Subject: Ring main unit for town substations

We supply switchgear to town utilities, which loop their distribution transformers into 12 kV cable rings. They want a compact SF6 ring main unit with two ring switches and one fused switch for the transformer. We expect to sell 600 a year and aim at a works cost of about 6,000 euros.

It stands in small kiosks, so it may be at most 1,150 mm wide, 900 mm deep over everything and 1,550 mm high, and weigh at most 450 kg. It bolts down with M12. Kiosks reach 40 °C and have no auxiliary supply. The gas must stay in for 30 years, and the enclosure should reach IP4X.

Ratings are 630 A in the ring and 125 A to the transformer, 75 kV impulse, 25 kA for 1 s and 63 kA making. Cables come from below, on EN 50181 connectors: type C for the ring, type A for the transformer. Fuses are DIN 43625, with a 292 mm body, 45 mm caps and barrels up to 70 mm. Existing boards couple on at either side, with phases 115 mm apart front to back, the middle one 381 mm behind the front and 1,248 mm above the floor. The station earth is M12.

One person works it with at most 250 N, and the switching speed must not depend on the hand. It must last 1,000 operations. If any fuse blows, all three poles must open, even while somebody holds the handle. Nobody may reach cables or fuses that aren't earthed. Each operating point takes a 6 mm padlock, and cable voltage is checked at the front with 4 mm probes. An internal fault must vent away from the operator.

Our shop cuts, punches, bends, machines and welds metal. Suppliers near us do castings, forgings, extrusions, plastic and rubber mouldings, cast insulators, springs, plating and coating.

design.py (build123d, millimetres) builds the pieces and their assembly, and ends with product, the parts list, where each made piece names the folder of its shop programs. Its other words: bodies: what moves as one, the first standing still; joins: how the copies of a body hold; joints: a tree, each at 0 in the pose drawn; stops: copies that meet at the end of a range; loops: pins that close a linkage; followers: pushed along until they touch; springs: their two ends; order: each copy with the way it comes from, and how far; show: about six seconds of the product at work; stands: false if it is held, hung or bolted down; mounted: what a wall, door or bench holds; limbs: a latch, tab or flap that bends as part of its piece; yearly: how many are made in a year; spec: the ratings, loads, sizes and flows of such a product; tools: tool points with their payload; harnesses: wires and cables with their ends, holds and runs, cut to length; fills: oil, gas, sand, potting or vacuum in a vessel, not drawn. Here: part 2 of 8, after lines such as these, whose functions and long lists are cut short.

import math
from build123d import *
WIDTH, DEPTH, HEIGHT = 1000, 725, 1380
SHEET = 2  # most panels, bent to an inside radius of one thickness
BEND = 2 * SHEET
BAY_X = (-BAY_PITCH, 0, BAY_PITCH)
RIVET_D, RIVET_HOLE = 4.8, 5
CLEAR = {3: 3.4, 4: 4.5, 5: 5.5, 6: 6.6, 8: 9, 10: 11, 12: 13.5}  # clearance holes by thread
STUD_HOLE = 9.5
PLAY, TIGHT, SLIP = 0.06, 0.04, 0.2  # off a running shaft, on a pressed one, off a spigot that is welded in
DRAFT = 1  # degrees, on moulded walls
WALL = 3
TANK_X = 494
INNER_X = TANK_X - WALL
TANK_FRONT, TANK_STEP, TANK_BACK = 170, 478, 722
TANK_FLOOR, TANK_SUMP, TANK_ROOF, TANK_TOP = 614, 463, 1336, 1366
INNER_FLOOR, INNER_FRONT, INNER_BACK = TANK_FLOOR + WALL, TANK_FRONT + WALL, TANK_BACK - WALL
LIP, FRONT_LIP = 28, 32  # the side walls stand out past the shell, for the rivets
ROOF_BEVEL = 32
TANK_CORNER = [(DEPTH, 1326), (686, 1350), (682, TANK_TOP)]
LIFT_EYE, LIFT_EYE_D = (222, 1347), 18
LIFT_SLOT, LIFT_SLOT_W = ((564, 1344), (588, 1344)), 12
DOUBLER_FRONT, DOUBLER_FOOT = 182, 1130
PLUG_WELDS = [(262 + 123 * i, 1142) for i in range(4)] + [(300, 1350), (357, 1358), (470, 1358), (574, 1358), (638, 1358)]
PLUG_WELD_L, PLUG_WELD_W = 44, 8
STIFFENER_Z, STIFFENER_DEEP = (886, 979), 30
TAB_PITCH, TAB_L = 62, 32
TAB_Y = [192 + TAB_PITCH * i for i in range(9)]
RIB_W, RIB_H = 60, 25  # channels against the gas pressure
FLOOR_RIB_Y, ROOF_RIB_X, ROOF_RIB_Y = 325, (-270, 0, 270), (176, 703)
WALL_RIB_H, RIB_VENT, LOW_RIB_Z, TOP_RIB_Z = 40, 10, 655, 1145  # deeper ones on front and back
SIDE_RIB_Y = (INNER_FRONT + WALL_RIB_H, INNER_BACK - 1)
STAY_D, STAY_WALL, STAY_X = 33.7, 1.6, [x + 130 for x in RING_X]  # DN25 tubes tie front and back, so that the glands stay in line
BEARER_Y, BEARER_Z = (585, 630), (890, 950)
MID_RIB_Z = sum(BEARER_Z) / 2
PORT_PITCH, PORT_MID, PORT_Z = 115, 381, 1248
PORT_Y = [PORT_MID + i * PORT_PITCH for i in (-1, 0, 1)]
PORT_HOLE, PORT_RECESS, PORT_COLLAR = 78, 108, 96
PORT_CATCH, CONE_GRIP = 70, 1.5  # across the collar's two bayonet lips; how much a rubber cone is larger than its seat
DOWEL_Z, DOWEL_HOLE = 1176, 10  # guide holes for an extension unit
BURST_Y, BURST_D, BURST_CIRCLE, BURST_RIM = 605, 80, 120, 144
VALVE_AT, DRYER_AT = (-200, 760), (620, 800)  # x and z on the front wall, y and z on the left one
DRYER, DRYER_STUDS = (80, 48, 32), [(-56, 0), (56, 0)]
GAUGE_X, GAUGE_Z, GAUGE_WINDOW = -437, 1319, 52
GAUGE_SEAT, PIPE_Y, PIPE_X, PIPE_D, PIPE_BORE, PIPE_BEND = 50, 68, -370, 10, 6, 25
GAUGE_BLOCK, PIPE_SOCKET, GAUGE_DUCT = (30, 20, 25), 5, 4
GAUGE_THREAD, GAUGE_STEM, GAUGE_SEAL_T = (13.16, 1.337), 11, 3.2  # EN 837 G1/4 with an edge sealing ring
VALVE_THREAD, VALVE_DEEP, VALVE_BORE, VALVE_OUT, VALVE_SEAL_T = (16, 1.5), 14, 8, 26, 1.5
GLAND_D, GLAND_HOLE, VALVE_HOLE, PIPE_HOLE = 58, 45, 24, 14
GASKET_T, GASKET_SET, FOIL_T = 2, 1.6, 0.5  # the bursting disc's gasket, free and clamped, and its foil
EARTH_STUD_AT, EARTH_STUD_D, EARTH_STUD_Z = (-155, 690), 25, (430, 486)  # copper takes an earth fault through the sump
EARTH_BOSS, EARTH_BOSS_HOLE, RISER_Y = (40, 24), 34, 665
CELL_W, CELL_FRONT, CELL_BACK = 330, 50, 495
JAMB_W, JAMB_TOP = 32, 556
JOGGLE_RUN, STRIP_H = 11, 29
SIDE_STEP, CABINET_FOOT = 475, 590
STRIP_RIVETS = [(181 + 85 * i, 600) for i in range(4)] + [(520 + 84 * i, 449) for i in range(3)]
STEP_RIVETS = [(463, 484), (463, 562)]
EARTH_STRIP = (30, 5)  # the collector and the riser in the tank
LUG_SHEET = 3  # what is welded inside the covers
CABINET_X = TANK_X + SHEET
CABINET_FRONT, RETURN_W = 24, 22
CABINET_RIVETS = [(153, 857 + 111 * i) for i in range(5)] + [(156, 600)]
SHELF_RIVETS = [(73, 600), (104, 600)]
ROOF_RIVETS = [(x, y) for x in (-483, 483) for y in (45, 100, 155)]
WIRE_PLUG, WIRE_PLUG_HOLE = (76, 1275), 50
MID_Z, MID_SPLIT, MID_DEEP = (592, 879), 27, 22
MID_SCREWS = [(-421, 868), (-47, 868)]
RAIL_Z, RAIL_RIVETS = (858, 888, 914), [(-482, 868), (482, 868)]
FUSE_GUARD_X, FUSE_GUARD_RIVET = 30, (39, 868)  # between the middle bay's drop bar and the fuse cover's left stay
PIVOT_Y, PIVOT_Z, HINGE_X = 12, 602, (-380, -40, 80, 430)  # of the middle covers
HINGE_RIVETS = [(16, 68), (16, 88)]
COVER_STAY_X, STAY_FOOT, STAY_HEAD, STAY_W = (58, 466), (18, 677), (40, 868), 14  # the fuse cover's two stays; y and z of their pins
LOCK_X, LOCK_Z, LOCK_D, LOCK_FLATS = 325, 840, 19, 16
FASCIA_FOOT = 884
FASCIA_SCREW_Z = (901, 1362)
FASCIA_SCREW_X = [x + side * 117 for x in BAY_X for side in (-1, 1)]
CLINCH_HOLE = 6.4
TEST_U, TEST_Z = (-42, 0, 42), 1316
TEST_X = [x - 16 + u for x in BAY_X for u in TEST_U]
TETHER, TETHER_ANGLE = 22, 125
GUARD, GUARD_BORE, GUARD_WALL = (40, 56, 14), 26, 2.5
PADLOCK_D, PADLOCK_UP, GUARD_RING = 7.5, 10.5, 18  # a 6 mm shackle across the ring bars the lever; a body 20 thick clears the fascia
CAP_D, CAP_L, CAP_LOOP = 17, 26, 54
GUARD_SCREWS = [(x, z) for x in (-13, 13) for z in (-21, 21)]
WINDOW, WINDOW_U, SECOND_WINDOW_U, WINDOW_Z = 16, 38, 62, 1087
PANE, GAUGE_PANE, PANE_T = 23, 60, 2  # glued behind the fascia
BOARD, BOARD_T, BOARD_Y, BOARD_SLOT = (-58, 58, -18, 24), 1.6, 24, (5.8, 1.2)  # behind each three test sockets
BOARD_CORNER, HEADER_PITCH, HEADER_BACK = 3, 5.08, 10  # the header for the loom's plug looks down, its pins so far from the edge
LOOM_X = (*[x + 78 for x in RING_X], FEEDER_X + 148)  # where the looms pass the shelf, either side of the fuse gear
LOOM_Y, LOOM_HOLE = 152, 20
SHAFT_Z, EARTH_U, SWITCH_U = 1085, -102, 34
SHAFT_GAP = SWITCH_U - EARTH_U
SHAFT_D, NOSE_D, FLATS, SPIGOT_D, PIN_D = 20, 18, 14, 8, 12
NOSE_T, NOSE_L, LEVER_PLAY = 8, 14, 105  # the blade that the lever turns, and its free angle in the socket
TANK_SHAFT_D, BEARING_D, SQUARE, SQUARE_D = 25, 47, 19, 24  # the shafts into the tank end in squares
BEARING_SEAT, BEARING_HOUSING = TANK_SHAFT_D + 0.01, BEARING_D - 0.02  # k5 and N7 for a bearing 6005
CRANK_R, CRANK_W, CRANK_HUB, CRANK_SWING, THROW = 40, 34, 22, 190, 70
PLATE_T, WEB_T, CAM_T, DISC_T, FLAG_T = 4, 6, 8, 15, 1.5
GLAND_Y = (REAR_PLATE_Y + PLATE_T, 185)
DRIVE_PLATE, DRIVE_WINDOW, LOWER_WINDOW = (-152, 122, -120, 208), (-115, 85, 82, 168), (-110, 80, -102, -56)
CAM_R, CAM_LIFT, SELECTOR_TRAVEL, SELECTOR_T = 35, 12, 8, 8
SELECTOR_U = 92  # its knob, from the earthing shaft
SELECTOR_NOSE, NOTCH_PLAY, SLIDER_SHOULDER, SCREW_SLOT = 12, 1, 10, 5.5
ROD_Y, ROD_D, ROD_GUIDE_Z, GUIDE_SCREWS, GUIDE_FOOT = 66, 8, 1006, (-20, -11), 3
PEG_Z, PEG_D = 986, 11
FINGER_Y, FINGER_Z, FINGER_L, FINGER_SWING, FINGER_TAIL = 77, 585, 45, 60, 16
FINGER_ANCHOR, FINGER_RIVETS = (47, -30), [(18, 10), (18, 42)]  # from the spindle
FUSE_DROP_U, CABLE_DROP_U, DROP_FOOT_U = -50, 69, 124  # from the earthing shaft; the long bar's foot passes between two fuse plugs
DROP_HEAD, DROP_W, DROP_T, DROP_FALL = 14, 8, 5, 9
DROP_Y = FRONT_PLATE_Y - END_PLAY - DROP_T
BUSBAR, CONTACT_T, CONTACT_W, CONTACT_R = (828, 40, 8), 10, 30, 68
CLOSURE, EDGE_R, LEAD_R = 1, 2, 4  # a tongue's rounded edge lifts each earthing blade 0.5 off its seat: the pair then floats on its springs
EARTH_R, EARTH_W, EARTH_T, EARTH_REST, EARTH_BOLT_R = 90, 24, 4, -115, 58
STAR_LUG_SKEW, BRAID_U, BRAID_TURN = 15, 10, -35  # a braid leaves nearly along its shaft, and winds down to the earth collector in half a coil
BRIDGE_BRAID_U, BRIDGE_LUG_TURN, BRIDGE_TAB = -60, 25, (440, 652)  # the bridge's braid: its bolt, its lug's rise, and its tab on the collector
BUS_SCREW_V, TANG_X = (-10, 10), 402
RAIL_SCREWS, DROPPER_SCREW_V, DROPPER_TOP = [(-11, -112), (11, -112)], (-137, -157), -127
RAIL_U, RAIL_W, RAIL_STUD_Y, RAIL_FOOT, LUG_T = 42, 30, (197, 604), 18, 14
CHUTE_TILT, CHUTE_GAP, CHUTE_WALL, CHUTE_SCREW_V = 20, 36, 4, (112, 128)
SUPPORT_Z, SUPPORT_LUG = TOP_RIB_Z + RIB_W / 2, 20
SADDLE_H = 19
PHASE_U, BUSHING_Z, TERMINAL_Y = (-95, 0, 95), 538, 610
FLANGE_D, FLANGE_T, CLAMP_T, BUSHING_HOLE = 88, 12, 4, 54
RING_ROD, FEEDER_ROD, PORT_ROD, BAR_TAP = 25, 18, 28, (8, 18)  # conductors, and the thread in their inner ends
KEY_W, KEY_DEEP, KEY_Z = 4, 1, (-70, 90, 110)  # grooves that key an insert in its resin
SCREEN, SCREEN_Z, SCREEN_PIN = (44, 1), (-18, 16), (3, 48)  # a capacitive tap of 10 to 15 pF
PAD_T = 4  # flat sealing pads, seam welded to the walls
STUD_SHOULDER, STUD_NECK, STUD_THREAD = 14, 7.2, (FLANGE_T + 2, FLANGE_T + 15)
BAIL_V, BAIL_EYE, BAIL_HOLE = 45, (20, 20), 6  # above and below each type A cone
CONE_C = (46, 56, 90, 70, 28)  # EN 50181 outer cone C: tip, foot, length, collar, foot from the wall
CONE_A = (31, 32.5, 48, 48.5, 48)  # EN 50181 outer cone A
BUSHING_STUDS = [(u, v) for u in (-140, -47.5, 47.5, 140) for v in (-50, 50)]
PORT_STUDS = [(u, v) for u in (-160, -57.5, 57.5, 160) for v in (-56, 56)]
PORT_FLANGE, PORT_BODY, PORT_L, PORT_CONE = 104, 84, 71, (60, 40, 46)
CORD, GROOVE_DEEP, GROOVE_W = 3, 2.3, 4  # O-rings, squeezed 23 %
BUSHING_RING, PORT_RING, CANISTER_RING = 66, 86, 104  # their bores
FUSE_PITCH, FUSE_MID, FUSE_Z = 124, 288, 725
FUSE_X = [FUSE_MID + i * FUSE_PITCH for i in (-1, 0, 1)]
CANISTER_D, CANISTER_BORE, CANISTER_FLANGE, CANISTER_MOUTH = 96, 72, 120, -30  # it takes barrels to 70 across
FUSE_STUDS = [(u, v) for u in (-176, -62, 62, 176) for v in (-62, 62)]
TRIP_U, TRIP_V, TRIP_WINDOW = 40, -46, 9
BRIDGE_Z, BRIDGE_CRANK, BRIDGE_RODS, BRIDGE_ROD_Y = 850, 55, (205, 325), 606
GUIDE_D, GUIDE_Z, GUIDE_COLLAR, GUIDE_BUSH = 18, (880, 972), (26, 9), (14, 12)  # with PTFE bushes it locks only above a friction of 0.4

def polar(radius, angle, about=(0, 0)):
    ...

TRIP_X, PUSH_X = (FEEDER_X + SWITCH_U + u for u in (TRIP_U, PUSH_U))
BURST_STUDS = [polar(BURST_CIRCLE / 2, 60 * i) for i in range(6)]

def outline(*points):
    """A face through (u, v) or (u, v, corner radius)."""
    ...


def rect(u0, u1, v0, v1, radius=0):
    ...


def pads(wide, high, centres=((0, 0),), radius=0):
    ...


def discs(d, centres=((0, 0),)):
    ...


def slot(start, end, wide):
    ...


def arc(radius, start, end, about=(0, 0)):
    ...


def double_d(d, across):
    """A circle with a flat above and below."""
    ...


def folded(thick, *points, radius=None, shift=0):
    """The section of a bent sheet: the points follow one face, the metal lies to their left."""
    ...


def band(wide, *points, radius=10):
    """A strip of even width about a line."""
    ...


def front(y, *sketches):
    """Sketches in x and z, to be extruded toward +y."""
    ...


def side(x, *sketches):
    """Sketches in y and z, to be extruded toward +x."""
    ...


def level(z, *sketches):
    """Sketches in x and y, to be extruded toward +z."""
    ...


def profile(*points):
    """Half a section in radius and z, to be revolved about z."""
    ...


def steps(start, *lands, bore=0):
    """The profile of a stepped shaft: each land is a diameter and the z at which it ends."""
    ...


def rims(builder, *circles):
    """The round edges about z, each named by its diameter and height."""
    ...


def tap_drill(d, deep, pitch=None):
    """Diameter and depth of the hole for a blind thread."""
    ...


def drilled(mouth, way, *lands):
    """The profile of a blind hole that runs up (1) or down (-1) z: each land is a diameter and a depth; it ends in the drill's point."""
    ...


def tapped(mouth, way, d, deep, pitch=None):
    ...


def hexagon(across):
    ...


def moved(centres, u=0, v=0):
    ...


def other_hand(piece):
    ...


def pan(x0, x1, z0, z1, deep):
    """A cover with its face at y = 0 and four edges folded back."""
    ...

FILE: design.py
def make_fuse_cover():
    blank = pan(MID_SPLIT + 1, CABINET_X, *MID_Z, MID_DEEP)
    with BuildPart() as cover:
        add(blank)
        extrude(front(0, Pos(LOCK_X, LOCK_Z) * double_d(LOCK_D + 0.2, LOCK_FLATS + 0.2)), SHEET, mode=Mode.SUBTRACT)
    return cover.part


def make_hinge_lug():  # spot welded inside a middle cover
    skin = SHEET - PIVOT_Y
    with BuildPart() as lug:
        extrude(level(-6, folded(LUG_SHEET, (-20, skin), (0, skin), (0, 6))), 30)
        extrude(side(0, discs(5.2)), -LUG_SHEET, mode=Mode.SUBTRACT)
    return lug.part


def make_hinge_bracket():  # the open cover's lower flange passes under its arm
    shelf, stop, start, end = TANK_FLOOR - PIVOT_Z, MID_DEEP - PIVOT_Y + 1.5, 46, 86
    with BuildPart() as bracket:
        extrude(side(0, outline((-6, -6, 6), (6, -6, 6), (6, stop), (24, stop), (32, shelf + 6), (end, shelf + 6), (end, 38, 4), (-6, 38, 10))), SHEET)
        extrude(front(start, folded(SHEET, (0, shelf + 6), (0, shelf), (26, shelf))), end - start)
        extrude(side(0, discs(4)), SHEET, mode=Mode.SUBTRACT)  # M4
        extrude(level(shelf, discs(RIVET_HOLE, moved(HINGE_RIVETS, v=-PIVOT_Y))), SHEET, mode=Mode.SUBTRACT)
    return bracket.part


STAY_SHUT = math.dist(STAY_FOOT, STAY_HEAD)
STAY_OPEN = math.dist((PIVOT_Y + PIVOT_Z - STAY_FOOT[1], PIVOT_Z + STAY_FOOT[0] - PIVOT_Y), STAY_HEAD)
STAY_LEAN = math.degrees(math.asin((STAY_HEAD[0] - STAY_FOOT[0]) / STAY_SHUT))


def make_cover_stay():  # the end of its slot holds the open fuse cover level; a hand of 100 N on the cover's edge pulls it with 220 N
    with BuildPart() as stay:
        extrude(side(0, slot((0, 0), (0, STAY_OPEN + 2), STAY_W)), LUG_SHEET / 2, both=True)
        extrude(side(0, discs(5.2), slot((0, STAY_SHUT - 8), (0, STAY_OPEN - (SCREW_SLOT - 5) / 2), SCREW_SLOT)), LUG_SHEET, both=True, mode=Mode.SUBTRACT)
    return stay.part


def make_stay_lug():  # welded by its edge to the fuse cover, or to the fascia rail
    reach = STAY_FOOT[0] - SHEET
    with BuildPart() as lug:
        extrude(side(0, outline((-reach, -10), (8, -8, 7), (8, 8, 7), (-reach, 16))), PLATE_T / 2, both=True)
        extrude(side(0, discs(4)), PLATE_T, both=True, mode=Mode.SUBTRACT)  # M4
    return lug.part


def make_fuse_cover_keeper():  # the cover rod's collar sits in its keyhole until the feeder is earthed
    skin = SHEET - ROD_Y
    with BuildPart() as keeper:
        extrude(side(-16, folded(LUG_SHEET, (12, LUG_SHEET), (skin, LUG_SHEET), (skin, -25))), 32)
        extrude(level(0, discs(17), rect(-5, 5, 0, 12)), LUG_SHEET, mode=Mode.SUBTRACT)
    return keeper.part


# Cabinet
def make_cabinet_side_right():
    start, top = CABINET_FRONT + BEND + 1, HEIGHT - SHEET
    with BuildPart() as panel:
        extrude(side(0, rect(start, TANK_FRONT, CABINET_FOOT, top - BEND - 1)), -SHEET)
        extrude(front(start, folded(SHEET, (0, top - BEND - 1), (0, top), (-RETURN_W - 2, top))), TANK_FRONT - BEND - 1 - start)
        extrude(level(MID_Z[0] + 30, folded(SHEET, (-RETURN_W - 2, CABINET_FRONT), (0, CABINET_FRONT), (0, start))), top - MID_Z[0] - 35)
        extrude(side(0, rect(CABINET_FRONT + 3, start, CABINET_FOOT, MID_Z[0] + 27)), -SHEET)
        extrude(side(0, discs(RIVET_HOLE, CABINET_RIVETS + SHELF_RIVETS), discs(WIRE_PLUG_HOLE, [WIRE_PLUG])), -SHEET, mode=Mode.SUBTRACT)
        extrude(front(CABINET_FRONT, discs(RIVET_HOLE, moved(RAIL_RIVETS[1:], -CABINET_X))), SHEET, mode=Mode.SUBTRACT)
        extrude(level(top, discs(RIVET_HOLE, moved(ROOF_RIVETS[3:], -CABINET_X))), -SHEET, mode=Mode.SUBTRACT)
    return panel.part


def make_cabinet_side_left():
    return other_hand(make_cabinet_side_right())


def make_cabinet_roof():
    half = INNER_X - 2
    with BuildPart() as roof:
        extrude(side(-half, folded(SHEET, (TANK_FRONT, TANK_ROOF - WALL), (TANK_FRONT, HEIGHT), (SHEET, HEIGHT),
                                   (SHEET, FASCIA_SCREW_Z[1] - 12))), 2 * half)
        extrude(level(HEIGHT, rect(-CABINET_X, CABINET_X, CABINET_FRONT, TANK_FRONT - BEND - 1)), -SHEET)
        extrude(level(HEIGHT, discs(RIVET_HOLE, ROOF_RIVETS)), -SHEET, mode=Mode.SUBTRACT)
        extrude(front(SHEET, discs(CLINCH_HOLE, [(x, FASCIA_SCREW_Z[1]) for x in FASCIA_SCREW_X])), SHEET, mode=Mode.SUBTRACT)
    return roof.part


LEVER_L, LEVER_D, LEVER_AT, LEVER_CLIPS = 360, 16, (-365, 108, 632), (-320, -140)  # stowed on the shelf


def make_shelf():
    half, flange = INNER_X - 2, (CELL_FRONT + 8, TANK_FRONT - FRONT_LIP - 2)
    rivets = [p for x in HINGE_X for p in moved(HINGE_RIVETS, x)] + [p for x in BAY_X for p in moved(FINGER_RIVETS, x + EARTH_U, FINGER_Y)]
    foot, joggle = TANK_FLOOR - LIP + 2, TANK_FLOOR - STRIP_H
    edge = [(WIDTH / 2, JAMB_TOP + 1), (WIDTH / 2, joggle - JOGGLE_RUN), (TANK_X - 0.5, joggle + 4),
            (TANK_X - 0.5, TANK_FLOOR - BEND - 1)]  # the apron's ends
    with BuildPart() as shelf:
        extrude(side(-half, folded(SHEET, (TANK_FRONT, TANK_FLOOR), (CELL_FRONT, TANK_FLOOR), (CELL_FRONT, JAMB_TOP + 1))), 2 * half)
        extrude(front(flange[0], folded(SHEET, (TANK_X, foot), (TANK_X, TANK_FLOOR), (-TANK_X, TANK_FLOOR), (-TANK_X, foot))), flange[1] - flange[0])
        extrude(front(CELL_FRONT, outline(*edge, *[(-x, z) for x, z in edge[::-1]])), SHEET)
        extrude(side(0, discs(RIVET_HOLE, SHELF_RIVETS)), TANK_X, both=True, mode=Mode.SUBTRACT)
        extrude(level(TANK_FLOOR, discs(RIVET_HOLE, rivets + [(x, LEVER_AT[1]) for x in LEVER_CLIPS]),
                      discs(ROD_D + 0.3, [(x + EARTH_U, ROD_Y) for x in BAY_X]), discs(LOOM_HOLE, [(x, LOOM_Y) for x in LOOM_X])), -SHEET, mode=Mode.SUBTRACT)
        extrude(level(TANK_FLOOR, pads(DROP_W + 0.8, DROP_T + 0.8, [(x + DROP_FOOT_U, DROP_Y + DROP_T / 2) for x in EARTH_X])), -SHEET, mode=Mode.SUBTRACT)
    return shelf.part


def make_fascia_rail():
    foot, step, top = RAIL_Z
    with BuildPart() as rail:
        extrude(side(-INNER_X, folded(SHEET, (SHEET, top), (SHEET, step), (MID_DEEP, step), (MID_DEEP, foot))), 2 * INNER_X)
        extrude(front(SHEET, discs(CLINCH_HOLE, [(x, FASCIA_SCREW_Z[0]) for x in FASCIA_SCREW_X])), SHEET, mode=Mode.SUBTRACT)
        extrude(front(MID_DEEP, discs(CLINCH_HOLE, MID_SCREWS), discs(RIVET_HOLE, [*RAIL_RIVETS, FUSE_GUARD_RIVET])), SHEET,
                mode=Mode.SUBTRACT)
    return rail.part


def make_fuse_guard():  # keeps a hand in the service cover's opening off the fuse plugs; it reaches up to the drives
    edge, back, foot, top = MID_DEEP + SHEET, TANK_FRONT - 2, TANK_FLOOR + BEND + 1, SHAFT_Z + DRIVE_PLATE[2] - 5
    near, start = edge + BEND + 1, CELL_FRONT + BEND + 1
    with BuildPart() as guard:
        extrude(side(0, rect(near, back, foot, top), rect(near, CELL_FRONT - 1, MID_Z[0] + 4, top)), SHEET)
        extrude(level(foot, folded(SHEET, (0, near + 1), (0, edge), (16, edge))), top - foot)
        extrude(front(start, folded(SHEET, (0, foot + 1), (0, TANK_FLOOR), (18, TANK_FLOOR))), back - start)
        extrude(front(edge, discs(RIVET_HOLE, moved([FUSE_GUARD_RIVET], -FUSE_GUARD_X))), SHEET, mode=Mode.SUBTRACT)
    return guard.part


SHAFTS = [(x + u, hand) for x in BAY_X for u, hand in ((EARTH_U, 1), (SWITCH_U, -1))]  # hand 1 closes anticlockwise
EARTH_X, SWITCH_X = [x + EARTH_U for x in BAY_X], [x + SWITCH_U for x in BAY_X]
WINDOWS = [(x + WINDOW_U, WINDOW_Z) for x, _ in SHAFTS] + [(EARTH_X[2] + SECOND_WINDOW_U, WINDOW_Z)]


def make_fascia():
    half, sockets = CABINET_X, [(x, TEST_Z) for x in TEST_X]
    with BuildPart() as fascia:
        extrude(level(FASCIA_FOOT + BEND, folded(SHEET, (-half, CABINET_FRONT), (-half, 0), (half, 0), (half, CABINET_FRONT))), HEIGHT - FASCIA_FOOT - BEND)
        extrude(side(-half + BEND, folded(SHEET, (0, FASCIA_FOOT + BEND + 1), (0, FASCIA_FOOT), (MID_DEEP - 1, FASCIA_FOOT))), 2 * (half - BEND))
        extrude(front(0, discs(CLEAR[5], [(x, z) for x in FASCIA_SCREW_X for z in FASCIA_SCREW_Z]),
                      discs(12.2, sockets), discs(4, [polar(TETHER, TETHER_ANGLE, p) for p in sockets]), discs(GAUGE_WINDOW, [(GAUGE_X, GAUGE_Z)])),
                SHEET, mode=Mode.SUBTRACT)
        extrude(front(0, discs(GUARD_BORE, [(x, SHAFT_Z) for x, _ in SHAFTS]), *[discs(3, moved(GUARD_SCREWS, x, SHAFT_Z)) for x, _ in SHAFTS],
                      pads(WINDOW, WINDOW, WINDOWS, 1)), SHEET, mode=Mode.SUBTRACT)
        extrude(front(0, [slot((x + SELECTOR_U, SHAFT_Z), (x + SELECTOR_U + SELECTOR_TRAVEL, SHAFT_Z), 7) for x in EARTH_X],
                      pads(PEG_D + 1, PEG_D + CAM_LIFT + 2, [(x, PEG_Z - CAM_LIFT / 2) for x in EARTH_X], 3),
                      discs(TRIP_WINDOW, [(TRIP_X, SHAFT_Z + TRIP_V)])), SHEET, mode=Mode.SUBTRACT)
    return fascia.part


def make_window_pane():
    with BuildPart() as pane:
        extrude(level(0, pads(PANE, PANE, radius=2)), PANE_T)
    return pane.part


def make_gauge_pane():
    with BuildPart() as pane:
        extrude(level(0, discs(GAUGE_PANE)), PANE_T)
    return pane.part


def padlock_hole(hand):
    """One half of the shackle's way through a guard; it widens outward."""
    return Solid.make_cone(PADLOCK_D / 2 - 0.1, PADLOCK_D / 2 + 0.4, GUARD[0], Plane((0, 0, PADLOCK_UP), z_dir=(hand, 0, 0)))


def make_socket_guard():
    (wide, high, deep), wall, ring = GUARD, GUARD_WALL, GUARD_BORE / 2
    notch, floor = PADLOCK_D / 2 + 1, PADLOCK_UP - PADLOCK_D / 2 - 1
    with BuildPart() as guard:
        extrude(level(0, pads(wide, high, radius=6)), deep, taper=DRAFT)
        extrude(level(deep, pads(wide - 2 * wall, high - 2 * wall, radius=3.5)), wall - deep, taper=DRAFT, mode=Mode.SUBTRACT)
        revolve(profile((0, wall), (ring + wall, wall), (ring + wall - 0.3, GUARD_RING), (0, GUARD_RING)))
        revolve(profile((0, 0), (ring, 0), (ring + 0.3, GUARD_RING), (0, GUARD_RING)), mode=Mode.SUBTRACT)
        fillet([edge for z in (wall, deep, GUARD_RING) for edge in guard.edges().filter_by_position(Axis.Z, z - 0.01, z + 0.01)], 0.6)
        for hand in (-1, 1):  # the shackle lies in a notch of each side wall
            extrude(side(hand * wide / 2, outline((-notch, floor, 3), (notch, floor, 3), (notch + 1, deep), (-notch - 1, deep))), -hand * (wall + 1),
                    mode=Mode.SUBTRACT)
        extrude(level(0, discs(CLEAR[3], GUARD_SCREWS)), wall, mode=Mode.SUBTRACT)
        add([padlock_hole(hand) for hand in (-1, 1)], mode=Mode.SUBTRACT)
    return guard.part


def cap_hollow():
    """The mouth grips a test socket's rim."""
    return profile((0, 0), (7.1, 0), (7, 2.5), (5.5, 2.5), (5, CAP_L - 3.5, 2), (0, CAP_L - 3.5))


def make_test_cap():
    with BuildPart() as cap:
        revolve(profile((0, 0), (CAP_D / 2, 0), (CAP_D / 2 - 0.3, CAP_L - 0.3, 4), (0, CAP_L)))
        revolve(cap_hollow(), mode=Mode.SUBTRACT)
        extrude(front(-2, band(2.5, (0, CAP_L - 1), (0, CAP_LOOP), (TETHER, CAP_LOOP - 10), (TETHER, 5), radius=7)), 4)  # tether
        revolve(Pos(TETHER, 0) * profile((0, -6), (1.5, -6), (2.6, -SHEET), (2, -SHEET), (2, 0), (5.5, 0), (5.5, 6.8, 2), (0, 7)),
                Axis((TETHER, 0, 0), (0, 0, 1)))
    return cap.part


def make_coupling_board():  # soldered on three test sockets' tabs; y points down
    with BuildPart() as board:
        extrude(level(0, rect(*BOARD, BOARD_CORNER)), BOARD_T)
        extrude(level(0, pads(*BOARD_SLOT, [(u, 0) for u in TEST_U], BOARD_SLOT[1] / 2)), BOARD_T, mode=Mode.SUBTRACT)
    return board.part


def make_lever_bar():
    with BuildPart() as bar:
        revolve(profile((0, 0), (LEVER_D / 2, 0), (LEVER_D / 2, LEVER_L, 3), (0, LEVER_L)))
        chamfer(rims(bar, (LEVER_D, 0)), 1)
    return bar.part


SOCKET_L, SOCKET_MOUTH, SOCKET_PILOT = 80, NOSE_L, (13.8, 20)


def socket_mouth():
    """A bow tie: two dogs lie flat on the nose's blade, and past dead centre it runs ahead of them without touching the lever."""
    radius, half, swing = NOSE_D / 2 + 0.2, NOSE_T / 2 + 0.1, LEVER_PLAY / 2
    corner, waist = swing + math.degrees(math.asin(half / radius)), half / math.cos(math.radians(swing))
    edges = [edge for turn in (0, 180) for edge in (Edge.make_line(polar(waist, turn - 90), polar(radius, turn - corner)),
                                                    arc(radius, turn - corner, turn + corner),
                                                    Edge.make_line(polar(radius, turn + corner), polar(waist, turn + 90)))]
    return (Face(Wire(edges)) + discs(SOCKET_PILOT[0])).face()


def make_lever_socket():
    d, heel = GUARD_BORE - 1, -14
    with BuildPart() as socket:
        revolve(steps(heel, (d, SOCKET_L)))
        chamfer(rims(socket, (d, heel), (d, SOCKET_L)), 1)
        revolve(drilled(SOCKET_L, -1, SOCKET_PILOT), mode=Mode.SUBTRACT)
        extrude(level(SOCKET_L, socket_mouth()), -SOCKET_MOUTH, mode=Mode.SUBTRACT)
        extrude(side(0, discs(LEVER_D)), d, both=True, mode=Mode.SUBTRACT)
    return socket.part


# Gas tank
BUSHING_X = [x + u for x in BAY_X for u in PHASE_U]
STAYS = [(x, z) for z in (TOP_RIB_Z, MID_RIB_Z) for x in STAY_X]
COLLECTOR_TOP = BEARER_Z[1] + EARTH_STRIP[1]
COLLECTOR_BOLTS = [(x + BRAID_U, BRIDGE_ROD_Y) for x in EARTH_X] + [(EARTH_STUD_AT[0], BRIDGE_ROD_Y)]


def make_tank_body():  # front wall, floor, bushing wall and sump
    with BuildPart() as body:
        extrude(side(-INNER_X, folded(WALL, (TANK_FRONT, TANK_ROOF - WALL), (TANK_FRONT, TANK_FLOOR), (TANK_STEP, TANK_FLOOR),
                                      (TANK_STEP, TANK_SUMP), (TANK_BACK - WALL, TANK_SUMP))), 2 * INNER_X)
        extrude(front(TANK_FRONT, discs(GLAND_HOLE, [(x, SHAFT_Z) for x, _ in SHAFTS]), discs(CANISTER_D + 1, [(x, FUSE_Z) for x in FUSE_X]),
                      discs(VALVE_HOLE, [VALVE_AT]), discs(PIPE_HOLE, [(PIPE_X, GAUGE_Z)])), WALL, mode=Mode.SUBTRACT)
        extrude(front(TANK_STEP, discs(BUSHING_HOLE, [(x, BUSHING_Z) for x in BUSHING_X])), WALL, mode=Mode.SUBTRACT)
        extrude(level(TANK_SUMP, discs(BURST_D, [(0, BURST_Y)]), discs(EARTH_BOSS_HOLE, [EARTH_STUD_AT])), WALL, mode=Mode.SUBTRACT)
    return body.part


def make_tank_lid():  # roof and back, welded on last
    with BuildPart() as lid:
        extrude(side(-INNER_X, folded(WALL, (TANK_BACK, TANK_SUMP), (TANK_BACK, TANK_ROOF - ROOF_BEVEL), (TANK_BACK - ROOF_BEVEL, TANK_ROOF),
                                      (TANK_FRONT, TANK_ROOF))), 2 * INNER_X)
        extrude(front(INNER_BACK, discs(STAY_D + SLIP, STAYS)), WALL, mode=Mode.SUBTRACT)  # welded round the stays from outside
    return lid.part


def lifting_holes():
    return [*discs(LIFT_EYE_D, [LIFT_EYE]), slot(*LIFT_SLOT, LIFT_SLOT_W)]


def make_tank_side():
    nose, floor, step, sump = TANK_FRONT - FRONT_LIP, TANK_FLOOR - LIP, TANK_STEP - LIP, TANK_SUMP - LIP
    with BuildPart() as wall:
        extrude(side(0, outline((nose, TANK_TOP, 3), (nose, floor, 3), (step, floor, 5), (step, sump, 3), (DEPTH, sump, 3), *TANK_CORNER)), WALL)
        extrude(side(0, discs(PORT_HOLE, [(y, PORT_Z) for y in PORT_Y]), discs(RIVET_HOLE, CABINET_RIVETS + STRIP_RIVETS + STEP_RIVETS), lifting_holes()),
                WALL, mode=Mode.SUBTRACT)
        extrude(side(0, pads(TAB_L + 0.2, WALL + 0.2, [(y, z) for y in TAB_Y for z in STIFFENER_Z])), WALL,
                mode=Mode.SUBTRACT)  # welded shut round the tabs
    return wall.part


def make_port_doubler():
    ports = [(y, PORT_Z) for y in PORT_Y]
    with BuildPart() as doubler:
        extrude(side(0, outline((DOUBLER_FRONT, TANK_TOP, 3), (DOUBLER_FRONT, DOUBLER_FOOT, 3), (DEPTH, DOUBLER_FOOT), *TANK_CORNER)), WALL)
        extrude(side(0, discs(PORT_RECESS, ports), discs(DOWEL_HOLE, [(y, DOWEL_Z) for y in PORT_Y]), lifting_holes(),
                     pads(PLUG_WELD_L, PLUG_WELD_W, PLUG_WELDS, PLUG_WELD_W / 2)), WALL, mode=Mode.SUBTRACT)
        extrude(side(0, discs(18, [polar(PORT_RECESS / 2, 48, p) for p in ports])), WALL, mode=Mode.SUBTRACT)  # locating notches
    return doubler.part


def make_port_collar():
    with BuildPart() as collar:
        extrude(level(0, discs(PORT_COLLAR)), SHEET)
        extrude(level(0, Rot(0, 0, 90) * double_d(PORT_HOLE, PORT_CATCH)), SHEET, mode=Mode.SUBTRACT)
    return collar.part


def make_side_stiffener():
    low, high = STIFFENER_Z[0] - WALL / 2, STIFFENER_Z[1] + WALL / 2
    tabs = [y - TAB_Y[4] for y in TAB_Y]
    half = tabs[-1] + TAB_L / 2
    with BuildPart() as channel:
        extrude(front(-half, folded(WALL, (0, high), (-STIFFENER_DEEP, high), (-STIFFENER_DEEP, low), (0, low))), 2 * half)
        extrude(side(0, pads(TAB_L, WALL, [(y, z) for y in tabs for z in STIFFENER_Z])), WALL + 1)
    return channel.part


def rib_section(high):
    return folded(WALL, (RIB_W / 2, 0), (RIB_W / 2, high), (-RIB_W / 2, high), (-RIB_W / 2, 0))


def make_tank_rib():  # on the floor, between the lower side ribs
    with BuildPart() as rib:
        extrude(side(0, rib_section(RIB_H)), INNER_X - RIB_H, both=True)
        extrude(level(RIB_H, discs(RIB_VENT)), -WALL, mode=Mode.SUBTRACT)
    return rib.part


def make_side_rib():  # from the front ribs to the back corners
    with BuildPart() as rib:
        extrude(side(0, rib_section(RIB_H)), (SIDE_RIB_Y[1] - SIDE_RIB_Y[0]) / 2, both=True)
        extrude(level(RIB_H, discs(RIB_VENT)), -WALL, mode=Mode.SUBTRACT)
    return rib.part


def make_roof_rib():  # its legs follow the lid's bevel
    start, end = ROOF_RIB_Y
    length, bevel = end - start, end - (TANK_BACK - ROOF_BEVEL - WALL * math.tan(math.pi / 8))
    with BuildPart() as rib:
        extrude(side(0, rib_section(RIB_H)), length)
        extrude(front(0, outline((0, 0), (length - bevel, 0, 6), (length, bevel), (length, RIB_H), (0, RIB_H))), RIB_W, both=True, mode=Mode.INTERSECT)
    return rib.part


def wall_rib(half, *holes):
    """A channel across the tank, vented to the gas."""
    with BuildPart() as rib:
        extrude(side(-half, rib_section(WALL_RIB_H)), 2 * half)
        extrude(level(WALL_RIB_H, discs(RIB_VENT), *holes), -WALL, mode=Mode.SUBTRACT)
    return rib.part


def make_long_front_rib():  # from wall to wall
    return wall_rib(INNER_X)


def make_short_front_rib():  # between the side stiffeners; the contact rails stand on it
    return wall_rib(INNER_X - STIFFENER_DEEP)


def make_short_back_rib():  # stitch welded to the lid on the bench; the stays pass through it
    return wall_rib(INNER_X - STIFFENER_DEEP - 1, discs(STAY_D + 1, [(x, 0) for x in STAY_X]))


def make_tank_stay():  # z is the unit's y; welded gas-tight on a front rib's web and in the lid
    with BuildPart() as stay:
        revolve(steps(SIDE_RIB_Y[0], (STAY_D, DEPTH), bore=STAY_D - 2 * STAY_WALL))
    return stay.part


def make_cross_bearer():  # ties the side walls and carries the switches' rear ends
    (near, far), (low, high), half = BEARER_Y, BEARER_Z, INNER_X - STIFFENER_DEEP
    with BuildPart() as bearer:
        extrude(side(-half, folded(WALL, (near, low), (far, low), (far, high), (near, high))), 2 * half)
        extrude(level(low, discs(GUIDE_D + 0.3, [(x, BRIDGE_ROD_Y) for x in BRIDGE_RODS])), high - low, mode=Mode.SUBTRACT)
        extrude(level(high, discs(CLEAR[10], COLLECTOR_BOLTS)), -WALL, mode=Mode.SUBTRACT)
        extrude(front(far, discs(STAY_D + SLIP, [(x, MID_RIB_Z) for x in STAY_X])), -WALL, mode=Mode.SUBTRACT)
    return bearer.part

def make_shaft_gland():  # seats with lead-ins: 47 N7 for a bearing 6005, 35 H8 for two lip seals DIN 3760
    wall, end, bore = TANK_FRONT - GLAND_Y[0], GLAND_Y[1] - GLAND_Y[0], TANK_SHAFT_D + 0.5
    with BuildPart() as gland:
        revolve(steps(0, (GLAND_D, wall), (GLAND_HOLE - SLIP, end), bore=bore))
        for d, mouth, floor in ((BEARING_HOUSING, 0, 12), (35, 12, 27)):
            revolve(profile((0, mouth), (d / 2 + 0.3, mouth), (d / 2, mouth + 1), (d / 2, floor), (0, floor)), mode=Mode.SUBTRACT)
        chamfer(rims(gland, (GLAND_D, 0), (GLAND_HOLE - SLIP, end)), 1)
    return gland.part


DRIVE_BOSS_D, PILLAR_TAP = 25, (8, 16)  # thread and depth in bosses and pillars


def make_drive_boss():
    with BuildPart() as boss:
        revolve(steps(0, (DRIVE_BOSS_D, TANK_FRONT - GLAND_Y[0])))
        chamfer(rims(boss, (DRIVE_BOSS_D, 0)), 1)
        revolve(tapped(0, 1, *PILLAR_TAP), mode=Mode.SUBTRACT)
    return boss.part


EARTH_TAP, RISER_TAP = (12, 19), (10, 15)


def make_earth_boss():  # brazed round its stud and leak-tested, then welded in the sump
    d, high = EARTH_BOSS
    with BuildPart() as boss:
        revolve(steps(-WALL, (EARTH_BOSS_HOLE - SLIP, 0), (d, high), bore=EARTH_STUD_D))
        chamfer(rims(boss, (d, high)), 1)
    return boss.part


def make_earth_stud():  # the tank's earth terminal; both its threads are blind
    foot, top = EARTH_STUD_Z
    with BuildPart() as stud:
        revolve(steps(foot, (EARTH_STUD_D - PLAY, top)))
        revolve([tapped(foot, 1, *EARTH_TAP), tapped(top, -1, *RISER_TAP)], mode=Mode.SUBTRACT)
    return stud.part


def make_earth_collector():  # lies on the bearer and takes the four braids; it swells round its holes
    (wide, thick), (end, tab) = EARTH_STRIP, BRIDGE_TAB
    guides, studs = [(x, BRIDGE_ROD_Y) for x in BRIDGE_RODS], [(x + RAIL_U, RAIL_STUD_Y[1]) for x in SWITCH_X]
    with BuildPart() as bar:
        extrude(level(0, band(wide, COLLECTOR_BOLTS[0], (end, BRIDGE_ROD_Y), (end, tab + wide / 2), radius=4), discs(40, COLLECTOR_BOLTS + studs),
                      discs(46, guides)), thick)
        extrude(level(0, discs(CLEAR[10], [*COLLECTOR_BOLTS, BRIDGE_TAB]), discs(CLEAR[10], studs), discs(GUIDE_D + 0.5, guides)), thick, mode=Mode.SUBTRACT)
    return bar.part


def make_earth_riser():  # from the collector down to the stud, behind the droppers
    wide, thick = EARTH_STRIP
    y, foot = EARTH_STUD_AT[1], EARTH_STUD_Z[1]
    with BuildPart() as bar:
        extrude(side(0, folded(thick, (BRIDGE_ROD_Y - wide / 2, COLLECTOR_TOP), (RISER_Y, COLLECTOR_TOP), (RISER_Y, foot), (y + wide / 2, foot))), wide / 2,
                both=True)
        extrude(level(COLLECTOR_TOP, discs(CLEAR[10], [(0, BRIDGE_ROD_Y)])) + level(foot, discs(CLEAR[10], [(0, y)])), thick, mode=Mode.SUBTRACT)
    return bar.part


def make_valve_boss():
    with BuildPart() as boss:
        revolve(steps(-WALL, (VALVE_HOLE - SLIP, 0), (30, VALVE_OUT), bore=VALVE_BORE))
        chamfer(rims(boss, (30, VALVE_OUT), (VALVE_HOLE - SLIP, -WALL)), 0.5)
        revolve(tapped(VALVE_OUT, -1, VALVE_THREAD[0], VALVE_DEEP, VALVE_THREAD[1]), mode=Mode.SUBTRACT)
    return boss.part


PIPE_BOSS_H, PIPE_BOSS_SOCKET = 14, 10


def make_pipe_boss():
    with BuildPart() as boss:
        revolve(steps(-WALL, (PIPE_HOLE - SLIP, 0), (25, PIPE_BOSS_H), bore=PIPE_BORE))
        chamfer(rims(boss, (25, PIPE_BOSS_H), (PIPE_HOLE - SLIP, -WALL)), 0.5)
        revolve(drilled(PIPE_BOSS_H, -1, (PIPE_D, PIPE_BOSS_SOCKET)), mode=Mode.SUBTRACT)
    return boss.part


GAUGE_PORT = PIPE_Y - GAUGE_SEAT
GAUGE_HOLES = (GAUGE_THREAD[0], GAUGE_STEM + 1), (11.8, GAUGE_STEM + GAUGE_SEAL_T), (5, GAUGE_PORT + 4)  # thread, seal's seat, passage
PIPE_START = GAUGE_BLOCK[0] / 2 - PIPE_SOCKET
PIPE_RUN = PIPE_X - GAUGE_X - PIPE_START
PIPE_WAY = [(0, 0, 0), (PIPE_RUN, 0, 0), (PIPE_RUN, TANK_FRONT - PIPE_BOSS_H + PIPE_BOSS_SOCKET - PIPE_Y, 0)]


def make_gauge_block():
    wide, high, deep = GAUGE_BLOCK
    with BuildPart() as block:
        extrude(front(0, pads(wide, high)), deep)
        for d, depth in GAUGE_HOLES:
            extrude(front(0, discs(d)), depth, mode=Mode.SUBTRACT)
        extrude(side(0, discs(GAUGE_DUCT, [(GAUGE_PORT, 0)])), wide / 2, mode=Mode.SUBTRACT)
        extrude(side(PIPE_START, discs(PIPE_D, [(GAUGE_PORT, 0)])), PIPE_SOCKET, mode=Mode.SUBTRACT)
    return block.part


def make_gauge_pipe():
    with BuildPart() as pipe:
        with BuildLine() as way:
            FilletPolyline(*PIPE_WAY, radius=PIPE_BEND)
        sweep(side(0, discs(PIPE_D)), way.wire())
        sweep(side(0, discs(PIPE_BORE)), way.wire(), mode=Mode.SUBTRACT)
    return pipe.part


def make_disc_pad():
    with BuildPart() as pad:
        revolve(steps(0, (BURST_RIM + 6, PAD_T), bore=BURST_D))
    return pad.part


def make_disc_ring():
    with BuildPart() as ring:
        revolve(steps(0, (BURST_RIM, CLAMP_T), bore=BURST_D))
        extrude(level(0, discs(STUD_HOLE, BURST_STUDS)), CLAMP_T, mode=Mode.SUBTRACT)
    return ring.part


def make_disc_gasket():
    with BuildPart() as gasket:
        revolve(steps(0, (BURST_RIM, GASKET_T), bore=BURST_D))
        extrude(level(0, discs(CLEAR[8], BURST_STUDS)), GASKET_T, mode=Mode.SUBTRACT)
    return gasket.part


def make_desiccant_cage():
    half, deep, top, end = DRYER[0] / 2, DRYER[1] / 2, DRYER[2], DRYER_STUDS[1][0] + 11
    with BuildPart() as cage:
        extrude(front(BEND - deep, folded(SHEET, (-end, 0), (-half, 0), (-half, top), (half, top), (half, 0), (end, 0))), 2 * (deep - BEND))
        extrude(side(BEND - half, folded(SHEET, (-deep, 3), (-deep, top), (deep, top), (deep, 3))), 2 * (half - BEND))
        extrude(level(top, pads(6, 28, [(13 * i, 0) for i in range(-2, 3)], 3)), SHEET, mode=Mode.SUBTRACT)
        extrude(level(0, discs(STUD_HOLE, DRYER_STUDS)), SHEET, mode=Mode.SUBTRACT)
    return cage.part


# Bushings: z runs into the tank from the pad that the flange lies on
def ring_groove(bore, face=0):
    return steps(face - GROOVE_DEEP, (bore + CORD + GROOVE_W, face), bore=bore + CORD - GROOVE_W)


BUSHING_Y = TANK_STEP - PAD_T
BUSHING_END = TERMINAL_Y - BUSHING_Y


def outer_cone(cone):
    tip, foot, length, collar, stand = cone
    shoulder = [(collar / 2, -FLANGE_T - 8), (CONE_C[3] / 2, -FLANGE_T - 8)] if collar < CONE_C[3] else []
    neck, end = BUSHING_HOLE / 2 - 0.5, BUSHING_END - 12
    sheds = [p for z in range(40, end - 10, 16) for p in ((19, z, 2), (25, z + 6, 2), (19, z + 12, 2))]
    return [(tip / 2, -stand - length), (foot / 2, -stand), (collar / 2, -stand), *shoulder, (CONE_C[3] / 2, -FLANGE_T),
            (FLANGE_D / 2, -FLANGE_T), (FLANGE_D / 2, 0), (neck, 0), (neck, 16, 5), (19, 34, 5), *sheds, (19, end, 4)]


def keyed(d, start, end, grooves):
    """The profile of a cast-in rod."""
    return steps(start, *[land for z in grooves for land in ((d, z), (d - 2 * KEY_DEEP, z + KEY_W))], (d, end))


SCREEN_BORE = SCREEN[0] - 2 * SCREEN[1]
SCREEN_PIN_AT = Pos(0, -SCREEN_BORE / 2, -FLANGE_T / 2) * Rot(90, 0, 0)


def make_bushing_screen():
    with BuildPart() as screen:
        revolve(steps(SCREEN_Z[0], (SCREEN[0], SCREEN_Z[1]), bore=SCREEN_BORE))
        extrude(front(0, discs(SCREEN_PIN[0] + 0.1, [(0, -FLANGE_T / 2)])), -SCREEN[0], mode=Mode.SUBTRACT)
    return screen.part


def make_screen_pin():  # brings the screen out through the flange's rim, and ends in an M3 terminal
    with BuildPart() as pin:
        revolve(steps(0, SCREEN_PIN))
    return pin.part


def bushing_body(cone, rod):
    tip, pin = -cone[4] - cone[2], SCREEN_PIN_AT * make_screen_pin()
    with BuildPart() as body:
        revolve(profile((0, tip), *outer_cone(cone), (0, BUSHING_END - 12)))
        revolve([keyed(rod, tip, BUSHING_END, KEY_Z), ring_groove(BUSHING_RING)], mode=Mode.SUBTRACT)
        revolve(steps(SCREEN_Z[0], (SCREEN[0], SCREEN_Z[1]), bore=SCREEN_BORE), mode=Mode.SUBTRACT)
        add(pin, mode=Mode.SUBTRACT)
    return body.part


def bushing_rod(cone, rod, *socket):
    """Knurled between its inner grooves against the bolts' torque."""
    tip = -cone[4] - cone[2]
    with BuildPart() as conductor:
        revolve(keyed(rod, tip, BUSHING_END, KEY_Z))
        fillet(rims(conductor, (rod, BUSHING_END)), 1)
        revolve([drilled(tip, 1, *socket), tapped(BUSHING_END, -1, *BAR_TAP)], mode=Mode.SUBTRACT)
    return conductor.part


TEE_TAP, ELBOW_SOCKET, COUPLER_SOCKET = (16, 30), (7.9, 36), (14, 18)


def make_ring_bushing():  # EN 50181 type C, 630 A
    return bushing_body(CONE_C, RING_ROD)


def make_ring_conductor():  # M16 for the cable's tee
    return bushing_rod(CONE_C, RING_ROD, TEE_TAP, tap_drill(*TEE_TAP))


def make_feeder_bushing():  # EN 50181 type A, 250 A
    return bushing_body(CONE_A, FEEDER_ROD)


def make_feeder_conductor():  # socket for the elbow's 7.9 pin
    return bushing_rod(CONE_A, FEEDER_ROD, ELBOW_SOCKET)


def three_phase_plate(studs, pitch, bore, thick):
    wide, high = (2 * max(p[i] for p in studs) + 24 for i in (0, 1))
    with BuildPart() as plate:
        extrude(level(0, pads(wide, high, radius=8)), thick)
        extrude(level(0, discs(bore, [(i * pitch, 0) for i in (-1, 0, 1)])), thick, mode=Mode.SUBTRACT)
    return plate.part


def make_bushing_pad():
    return three_phase_plate(BUSHING_STUDS, PHASE_U[2], BUSHING_HOLE, PAD_T)


def make_port_pad():
    return three_phase_plate(PORT_STUDS, PORT_PITCH, PORT_HOLE, PAD_T)


def make_canister_pad():
    return three_phase_plate(FUSE_STUDS, FUSE_PITCH, CANISTER_D + 1, PAD_T)


def clamp_plate(studs, pitch, bore):
    blank = three_phase_plate(studs, pitch, bore, CLAMP_T)
    with BuildPart() as plate:
        add(blank)
        extrude(level(0, discs(STUD_HOLE, studs)), CLAMP_T, mode=Mode.SUBTRACT)
    return plate.part


def stud_blank():
    with BuildPart() as blank:
        revolve(steps(0, (STUD_SHOULDER, FLANGE_T), (STUD_NECK, STUD_THREAD[1])))
        chamfer(rims(blank, (STUD_SHOULDER, 0)), 0.8)
        fillet(rims(blank, (STUD_SHOULDER, FLANGE_T), (STUD_NECK, FLANGE_T)), 0.5)
    return blank.part


def make_bushing_stud():  # M8, TIG welded on a pad; the nut clamps the plate on its shoulder, and not on the resin
    blank = stud_blank()
    with BuildPart() as stud:
        add(blank)
        revolve(steps(STUD_THREAD[0], (8, STUD_THREAD[1])))
    return stud.part


def make_bushing_plate():  # one non-magnetic plate round all three phases
    return clamp_plate(BUSHING_STUDS, PHASE_U[2], CONE_C[3] + 0.6)


def make_bail_eye():  # the bail that holds an elbow on its cone hooks in here
    wide, reach = BAIL_EYE
    with BuildPart() as eye:
        extrude(level(0, outline((-wide / 2, 0), (-wide / 2, -reach, 8), (wide / 2, -reach, 8), (wide / 2, 0))), CLAMP_T / 2, both=True)
        extrude(level(0, discs(BAIL_HOLE, [(0, 8 - reach)])), CLAMP_T, both=True, mode=Mode.SUBTRACT)
    return eye.part


def make_port_plate():
    return clamp_plate(PORT_STUDS, PORT_PITCH, PORT_BODY + 0.6)


PORT_SCREW, PORT_NOSE = TANG_X - INNER_X, (20, -PORT_CONE[2] - 6)
PORT_TAIL, PORT_STEP, PORT_KEY_Z = PORT_SCREW - 13, -PORT_L - 4, -63


def port_rod():
    """The resin closes over its shoulder and into its groove."""
    return steps(PORT_TAIL, (PORT_ROD, PORT_KEY_Z), (PORT_ROD - 2 * KEY_DEEP, PORT_KEY_Z + KEY_W), (PORT_ROD, PORT_NOSE[1]), (PORT_NOSE[0], -PORT_CONE[2]))


def make_port_bushing():  # an inner cone for the busbar coupler; its flange lies inside the wall, z runs outward
    (mouth, floor, deep), neck, back = PORT_CONE, PORT_HOLE / 2 - 0.3, -PAD_T - FLANGE_T
    cup = make_port_cup()
    with BuildPart() as body:
        revolve(profile((mouth / 2, 1), (neck, 1), (neck, -PAD_T), (PORT_FLANGE / 2, -PAD_T), (PORT_FLANGE / 2, back),
                        (PORT_BODY / 2, back), (PORT_BODY / 2, -28, 8), (26, -PORT_L, 8), (0, -PORT_L), (0, -deep), (floor / 2, -deep)))
        revolve([port_rod(), ring_groove(PORT_RING, -PAD_T)], mode=Mode.SUBTRACT)
        revolve(steps(PORT_NOSE[1], (CUP_HOLE, PORT_NOSE[1] + CUP_T)), mode=Mode.SUBTRACT)  # the cup's solder seam
        add(cup, mode=Mode.SUBTRACT)
    return body.part


def make_port_conductor():
    face = -PORT_CONE[2]
    with BuildPart() as conductor:
        revolve(port_rod())
        fillet(rims(conductor, (PORT_ROD, PORT_TAIL)), 3)
        revolve(drilled(face, -1, COUPLER_SOCKET), mode=Mode.SUBTRACT)
        extrude(level(PORT_TAIL, rect(-PORT_ROD, PORT_ROD, -BUSBAR[2] / 2, PORT_ROD)), PORT_STEP - PORT_TAIL, mode=Mode.SUBTRACT)  # the busbar's seat
        extrude(front(0, discs(8, [(0, PORT_SCREW)])), -PORT_ROD, mode=Mode.SUBTRACT)  # M8
    return conductor.part


CUP_T, CUP_BEND, CUP_HOLE = 1, 5, PORT_NOSE[0] + 0.1
CUP_INSIDE = [(26.5, -PORT_CONE[2] + 6), (25.5, PORT_NOSE[1] + CUP_T), (CUP_HOLE / 2, PORT_NOSE[1] + CUP_T)]


def make_port_cup():  # a live screen that keeps the field off the air at the cone's floor
    with BuildPart() as cup:
        revolve(Plane.XZ * folded(CUP_T, *CUP_INSIDE, radius=CUP_BEND))
    return cup.part


CORE_W, CORE_FACE, CORE_KEY = 16, -5, 8  # the plug's steel bow: its width, the face of its middle, and the hexagon for a key


def make_port_plug_core():  # a quarter turn puts its ends under the collar's lips: they keep the cone pressed home, and earth the plug's face
    rim = PORT_HOLE / 2 - 0.5
    arm = [(rim, WALL), (26.5, WALL), (20, CORE_FACE)]
    with BuildPart() as core:
        extrude(front(0, folded(SHEET, *arm, *[(-x, z) for x, z in arm[::-1]])), CORE_W / 2, both=True)
        extrude(level(0, discs(2 * rim)), CORE_W, both=True, mode=Mode.INTERSECT)
        extrude(level(CORE_FACE, hexagon(CORE_KEY + 0.2)), -SHEET, mode=Mode.SUBTRACT)
    return core.part


def make_port_plug():
    (mouth, floor, deep), rim, crown, core = PORT_CONE, PORT_HOLE / 2 - 0.5, PORT_CATCH / 2 - 0.5, make_port_plug_core()
    with BuildPart() as plug:
        revolve(profile((0, -deep), ((floor + CONE_GRIP) / 2, -deep), ((mouth + CONE_GRIP) / 2, 1), (rim, 1), (rim, WALL), (crown, WALL),
                        (crown - 0.5, WALL + 1.5), (24, WALL + 1.5), (18, CORE_FACE + 2, 2), (CORE_W / 2, CORE_FACE + 2), (CORE_W / 2 - 0.5, CORE_FACE),
                        (0, CORE_FACE)))
        add(core, mode=Mode.SUBTRACT)
        extrude(level(CORE_FACE, hexagon(CORE_KEY + 0.2)), -2 * SHEET, mode=Mode.SUBTRACT)
    return plug.part


def make_dowel_plug():
    with BuildPart() as plug:
        revolve(profile((0, -WALL), (DOWEL_HOLE / 2 + 0.02, -WALL), (DOWEL_HOLE / 2 + 0.02, 0), (7.5, 0), (7.5, 3, 2), (0, 3)))
    return plug.part


# Switches: plates are drawn about the switch shaft, in their pole's middle plane
BUSBAR_HOLES = [(x, v) for x in SWITCH_X for v in BUS_SCREW_V] + [(-TANG_X, 0), (TANG_X, 0)]


def make_busbar():
    length, high, thick = BUSBAR
    with BuildPart() as bar:
        extrude(side(-length / 2, pads(thick, high, radius=2)), length)
        extrude(front(0, discs(CLEAR[8], BUSBAR_HOLES)), thick, both=True, mode=Mode.SUBTRACT)
        extrude(front(0, discs(8, [(x, 0) for x in STAY_X])), thick, both=True, mode=Mode.SUBTRACT)  # M8 for the supports
    return bar.part


def rail_section(foot, top, *lugs):
    """An insulating beam with a low foot at each end."""
    (near, far), end, seat = RAIL_STUD_Y, RAIL_W / 2, foot + RAIL_FOOT
    return outline((near - end, foot), (far + end, foot), (far + end, seat, 3), (far - 16, seat, 5), (far - 40, top, 5), *lugs,
                   (near + 40, top, 5), (near + 16, seat, 5), (near - end, seat, 3))


def make_busbar_support():  # each lug takes 1.9 kN at a fault of 63 kA peak
    axis, half = PORT_Z - SUPPORT_Z, BUSBAR[1] / 2
    top, crown, seats = axis - half - 6, axis + half, [y - BUSBAR[2] / 2 for y in PORT_Y]
    lugs = [p for y in seats[::-1] for p in ((y, top, 4), (y, crown, 4), (y - SUPPORT_LUG, crown, 4), (y - SUPPORT_LUG, top, 2))]
    with BuildPart() as support:
        extrude(side(0, rail_section(0, top, *lugs)), RAIL_W / 2, both=True)
        for y in seats:
            extrude(front(y, discs(CLEAR[8], [(0, axis)])), -SUPPORT_LUG, mode=Mode.SUBTRACT)
        extrude(level(0, pads(RAIL_W, RAIL_W, [(0, RAIL_STUD_Y[1])])), -SADDLE_H)  # its rear end sits astride a stay
        extrude(front(RAIL_STUD_Y[1], discs(STAY_D, [(0, TOP_RIB_Z - SUPPORT_Z)])), RAIL_W, both=True, mode=Mode.SUBTRACT)
        extrude(level(RAIL_FOOT, discs(STUD_HOLE, [(0, y) for y in RAIL_STUD_Y])), -RAIL_FOOT - SADDLE_H, mode=Mode.SUBTRACT)
    return support.part


UPPER_TAPS = {8: [(0, PORT_Z - SHAFT_Z + v) for v in BUS_SCREW_V], 5: [(0, v) for v in CHUTE_SCREW_V]}
LOWER_TAPS = {8: RAIL_SCREWS + [(0, v) for v in DROPPER_SCREW_V]}


def fixed_contact(shape, taps):
    with BuildPart() as contact:
        extrude(front(0, shape), CONTACT_T / 2, both=True)
        fillet(contact.faces().filter_by(Axis.Y).edges(), LEAD_R)
        extrude(front(0, *[discs(d, centres) for d, centres in taps.items()]), CONTACT_T, both=True, mode=Mode.SUBTRACT)
    return contact.part


def make_upper_contact():
    return fixed_contact(rect(-CONTACT_W / 2, CONTACT_W / 2, CONTACT_R, PORT_Z - SHAFT_Z + BUSBAR[1] / 2, 5), UPPER_TAPS)


def make_lower_contact():  # one tongue for the switch, one for the earthing blades
    lead, body, shoulder, foot, half, slope = CONTACT_W / 2, 22, -98, DROPPER_SCREW_V[1] - 11, 13, 138
    tongue = polar(EARTH_R + 6, EARTH_REST + THROW, (-SHAFT_GAP, 0))
    upper, lower = (polar(half * math.sqrt(2), slope + turn, tongue) for turn in (-45, 45))
    roots = [(u, v + (u - start) * math.tan(math.radians(slope)), 5) for u, (start, v) in ((-lead, upper), (-body, lower))]
    return fixed_contact(outline((lead, -CONTACT_R, 5), (-lead, -CONTACT_R, 5), roots[0], (*upper, half), (*lower, half), roots[1], (-body, foot, 8),
                                 (body, foot, 8), (body, shoulder - 4, 5), (lead, shoulder + 3, 5)), LOWER_TAPS)
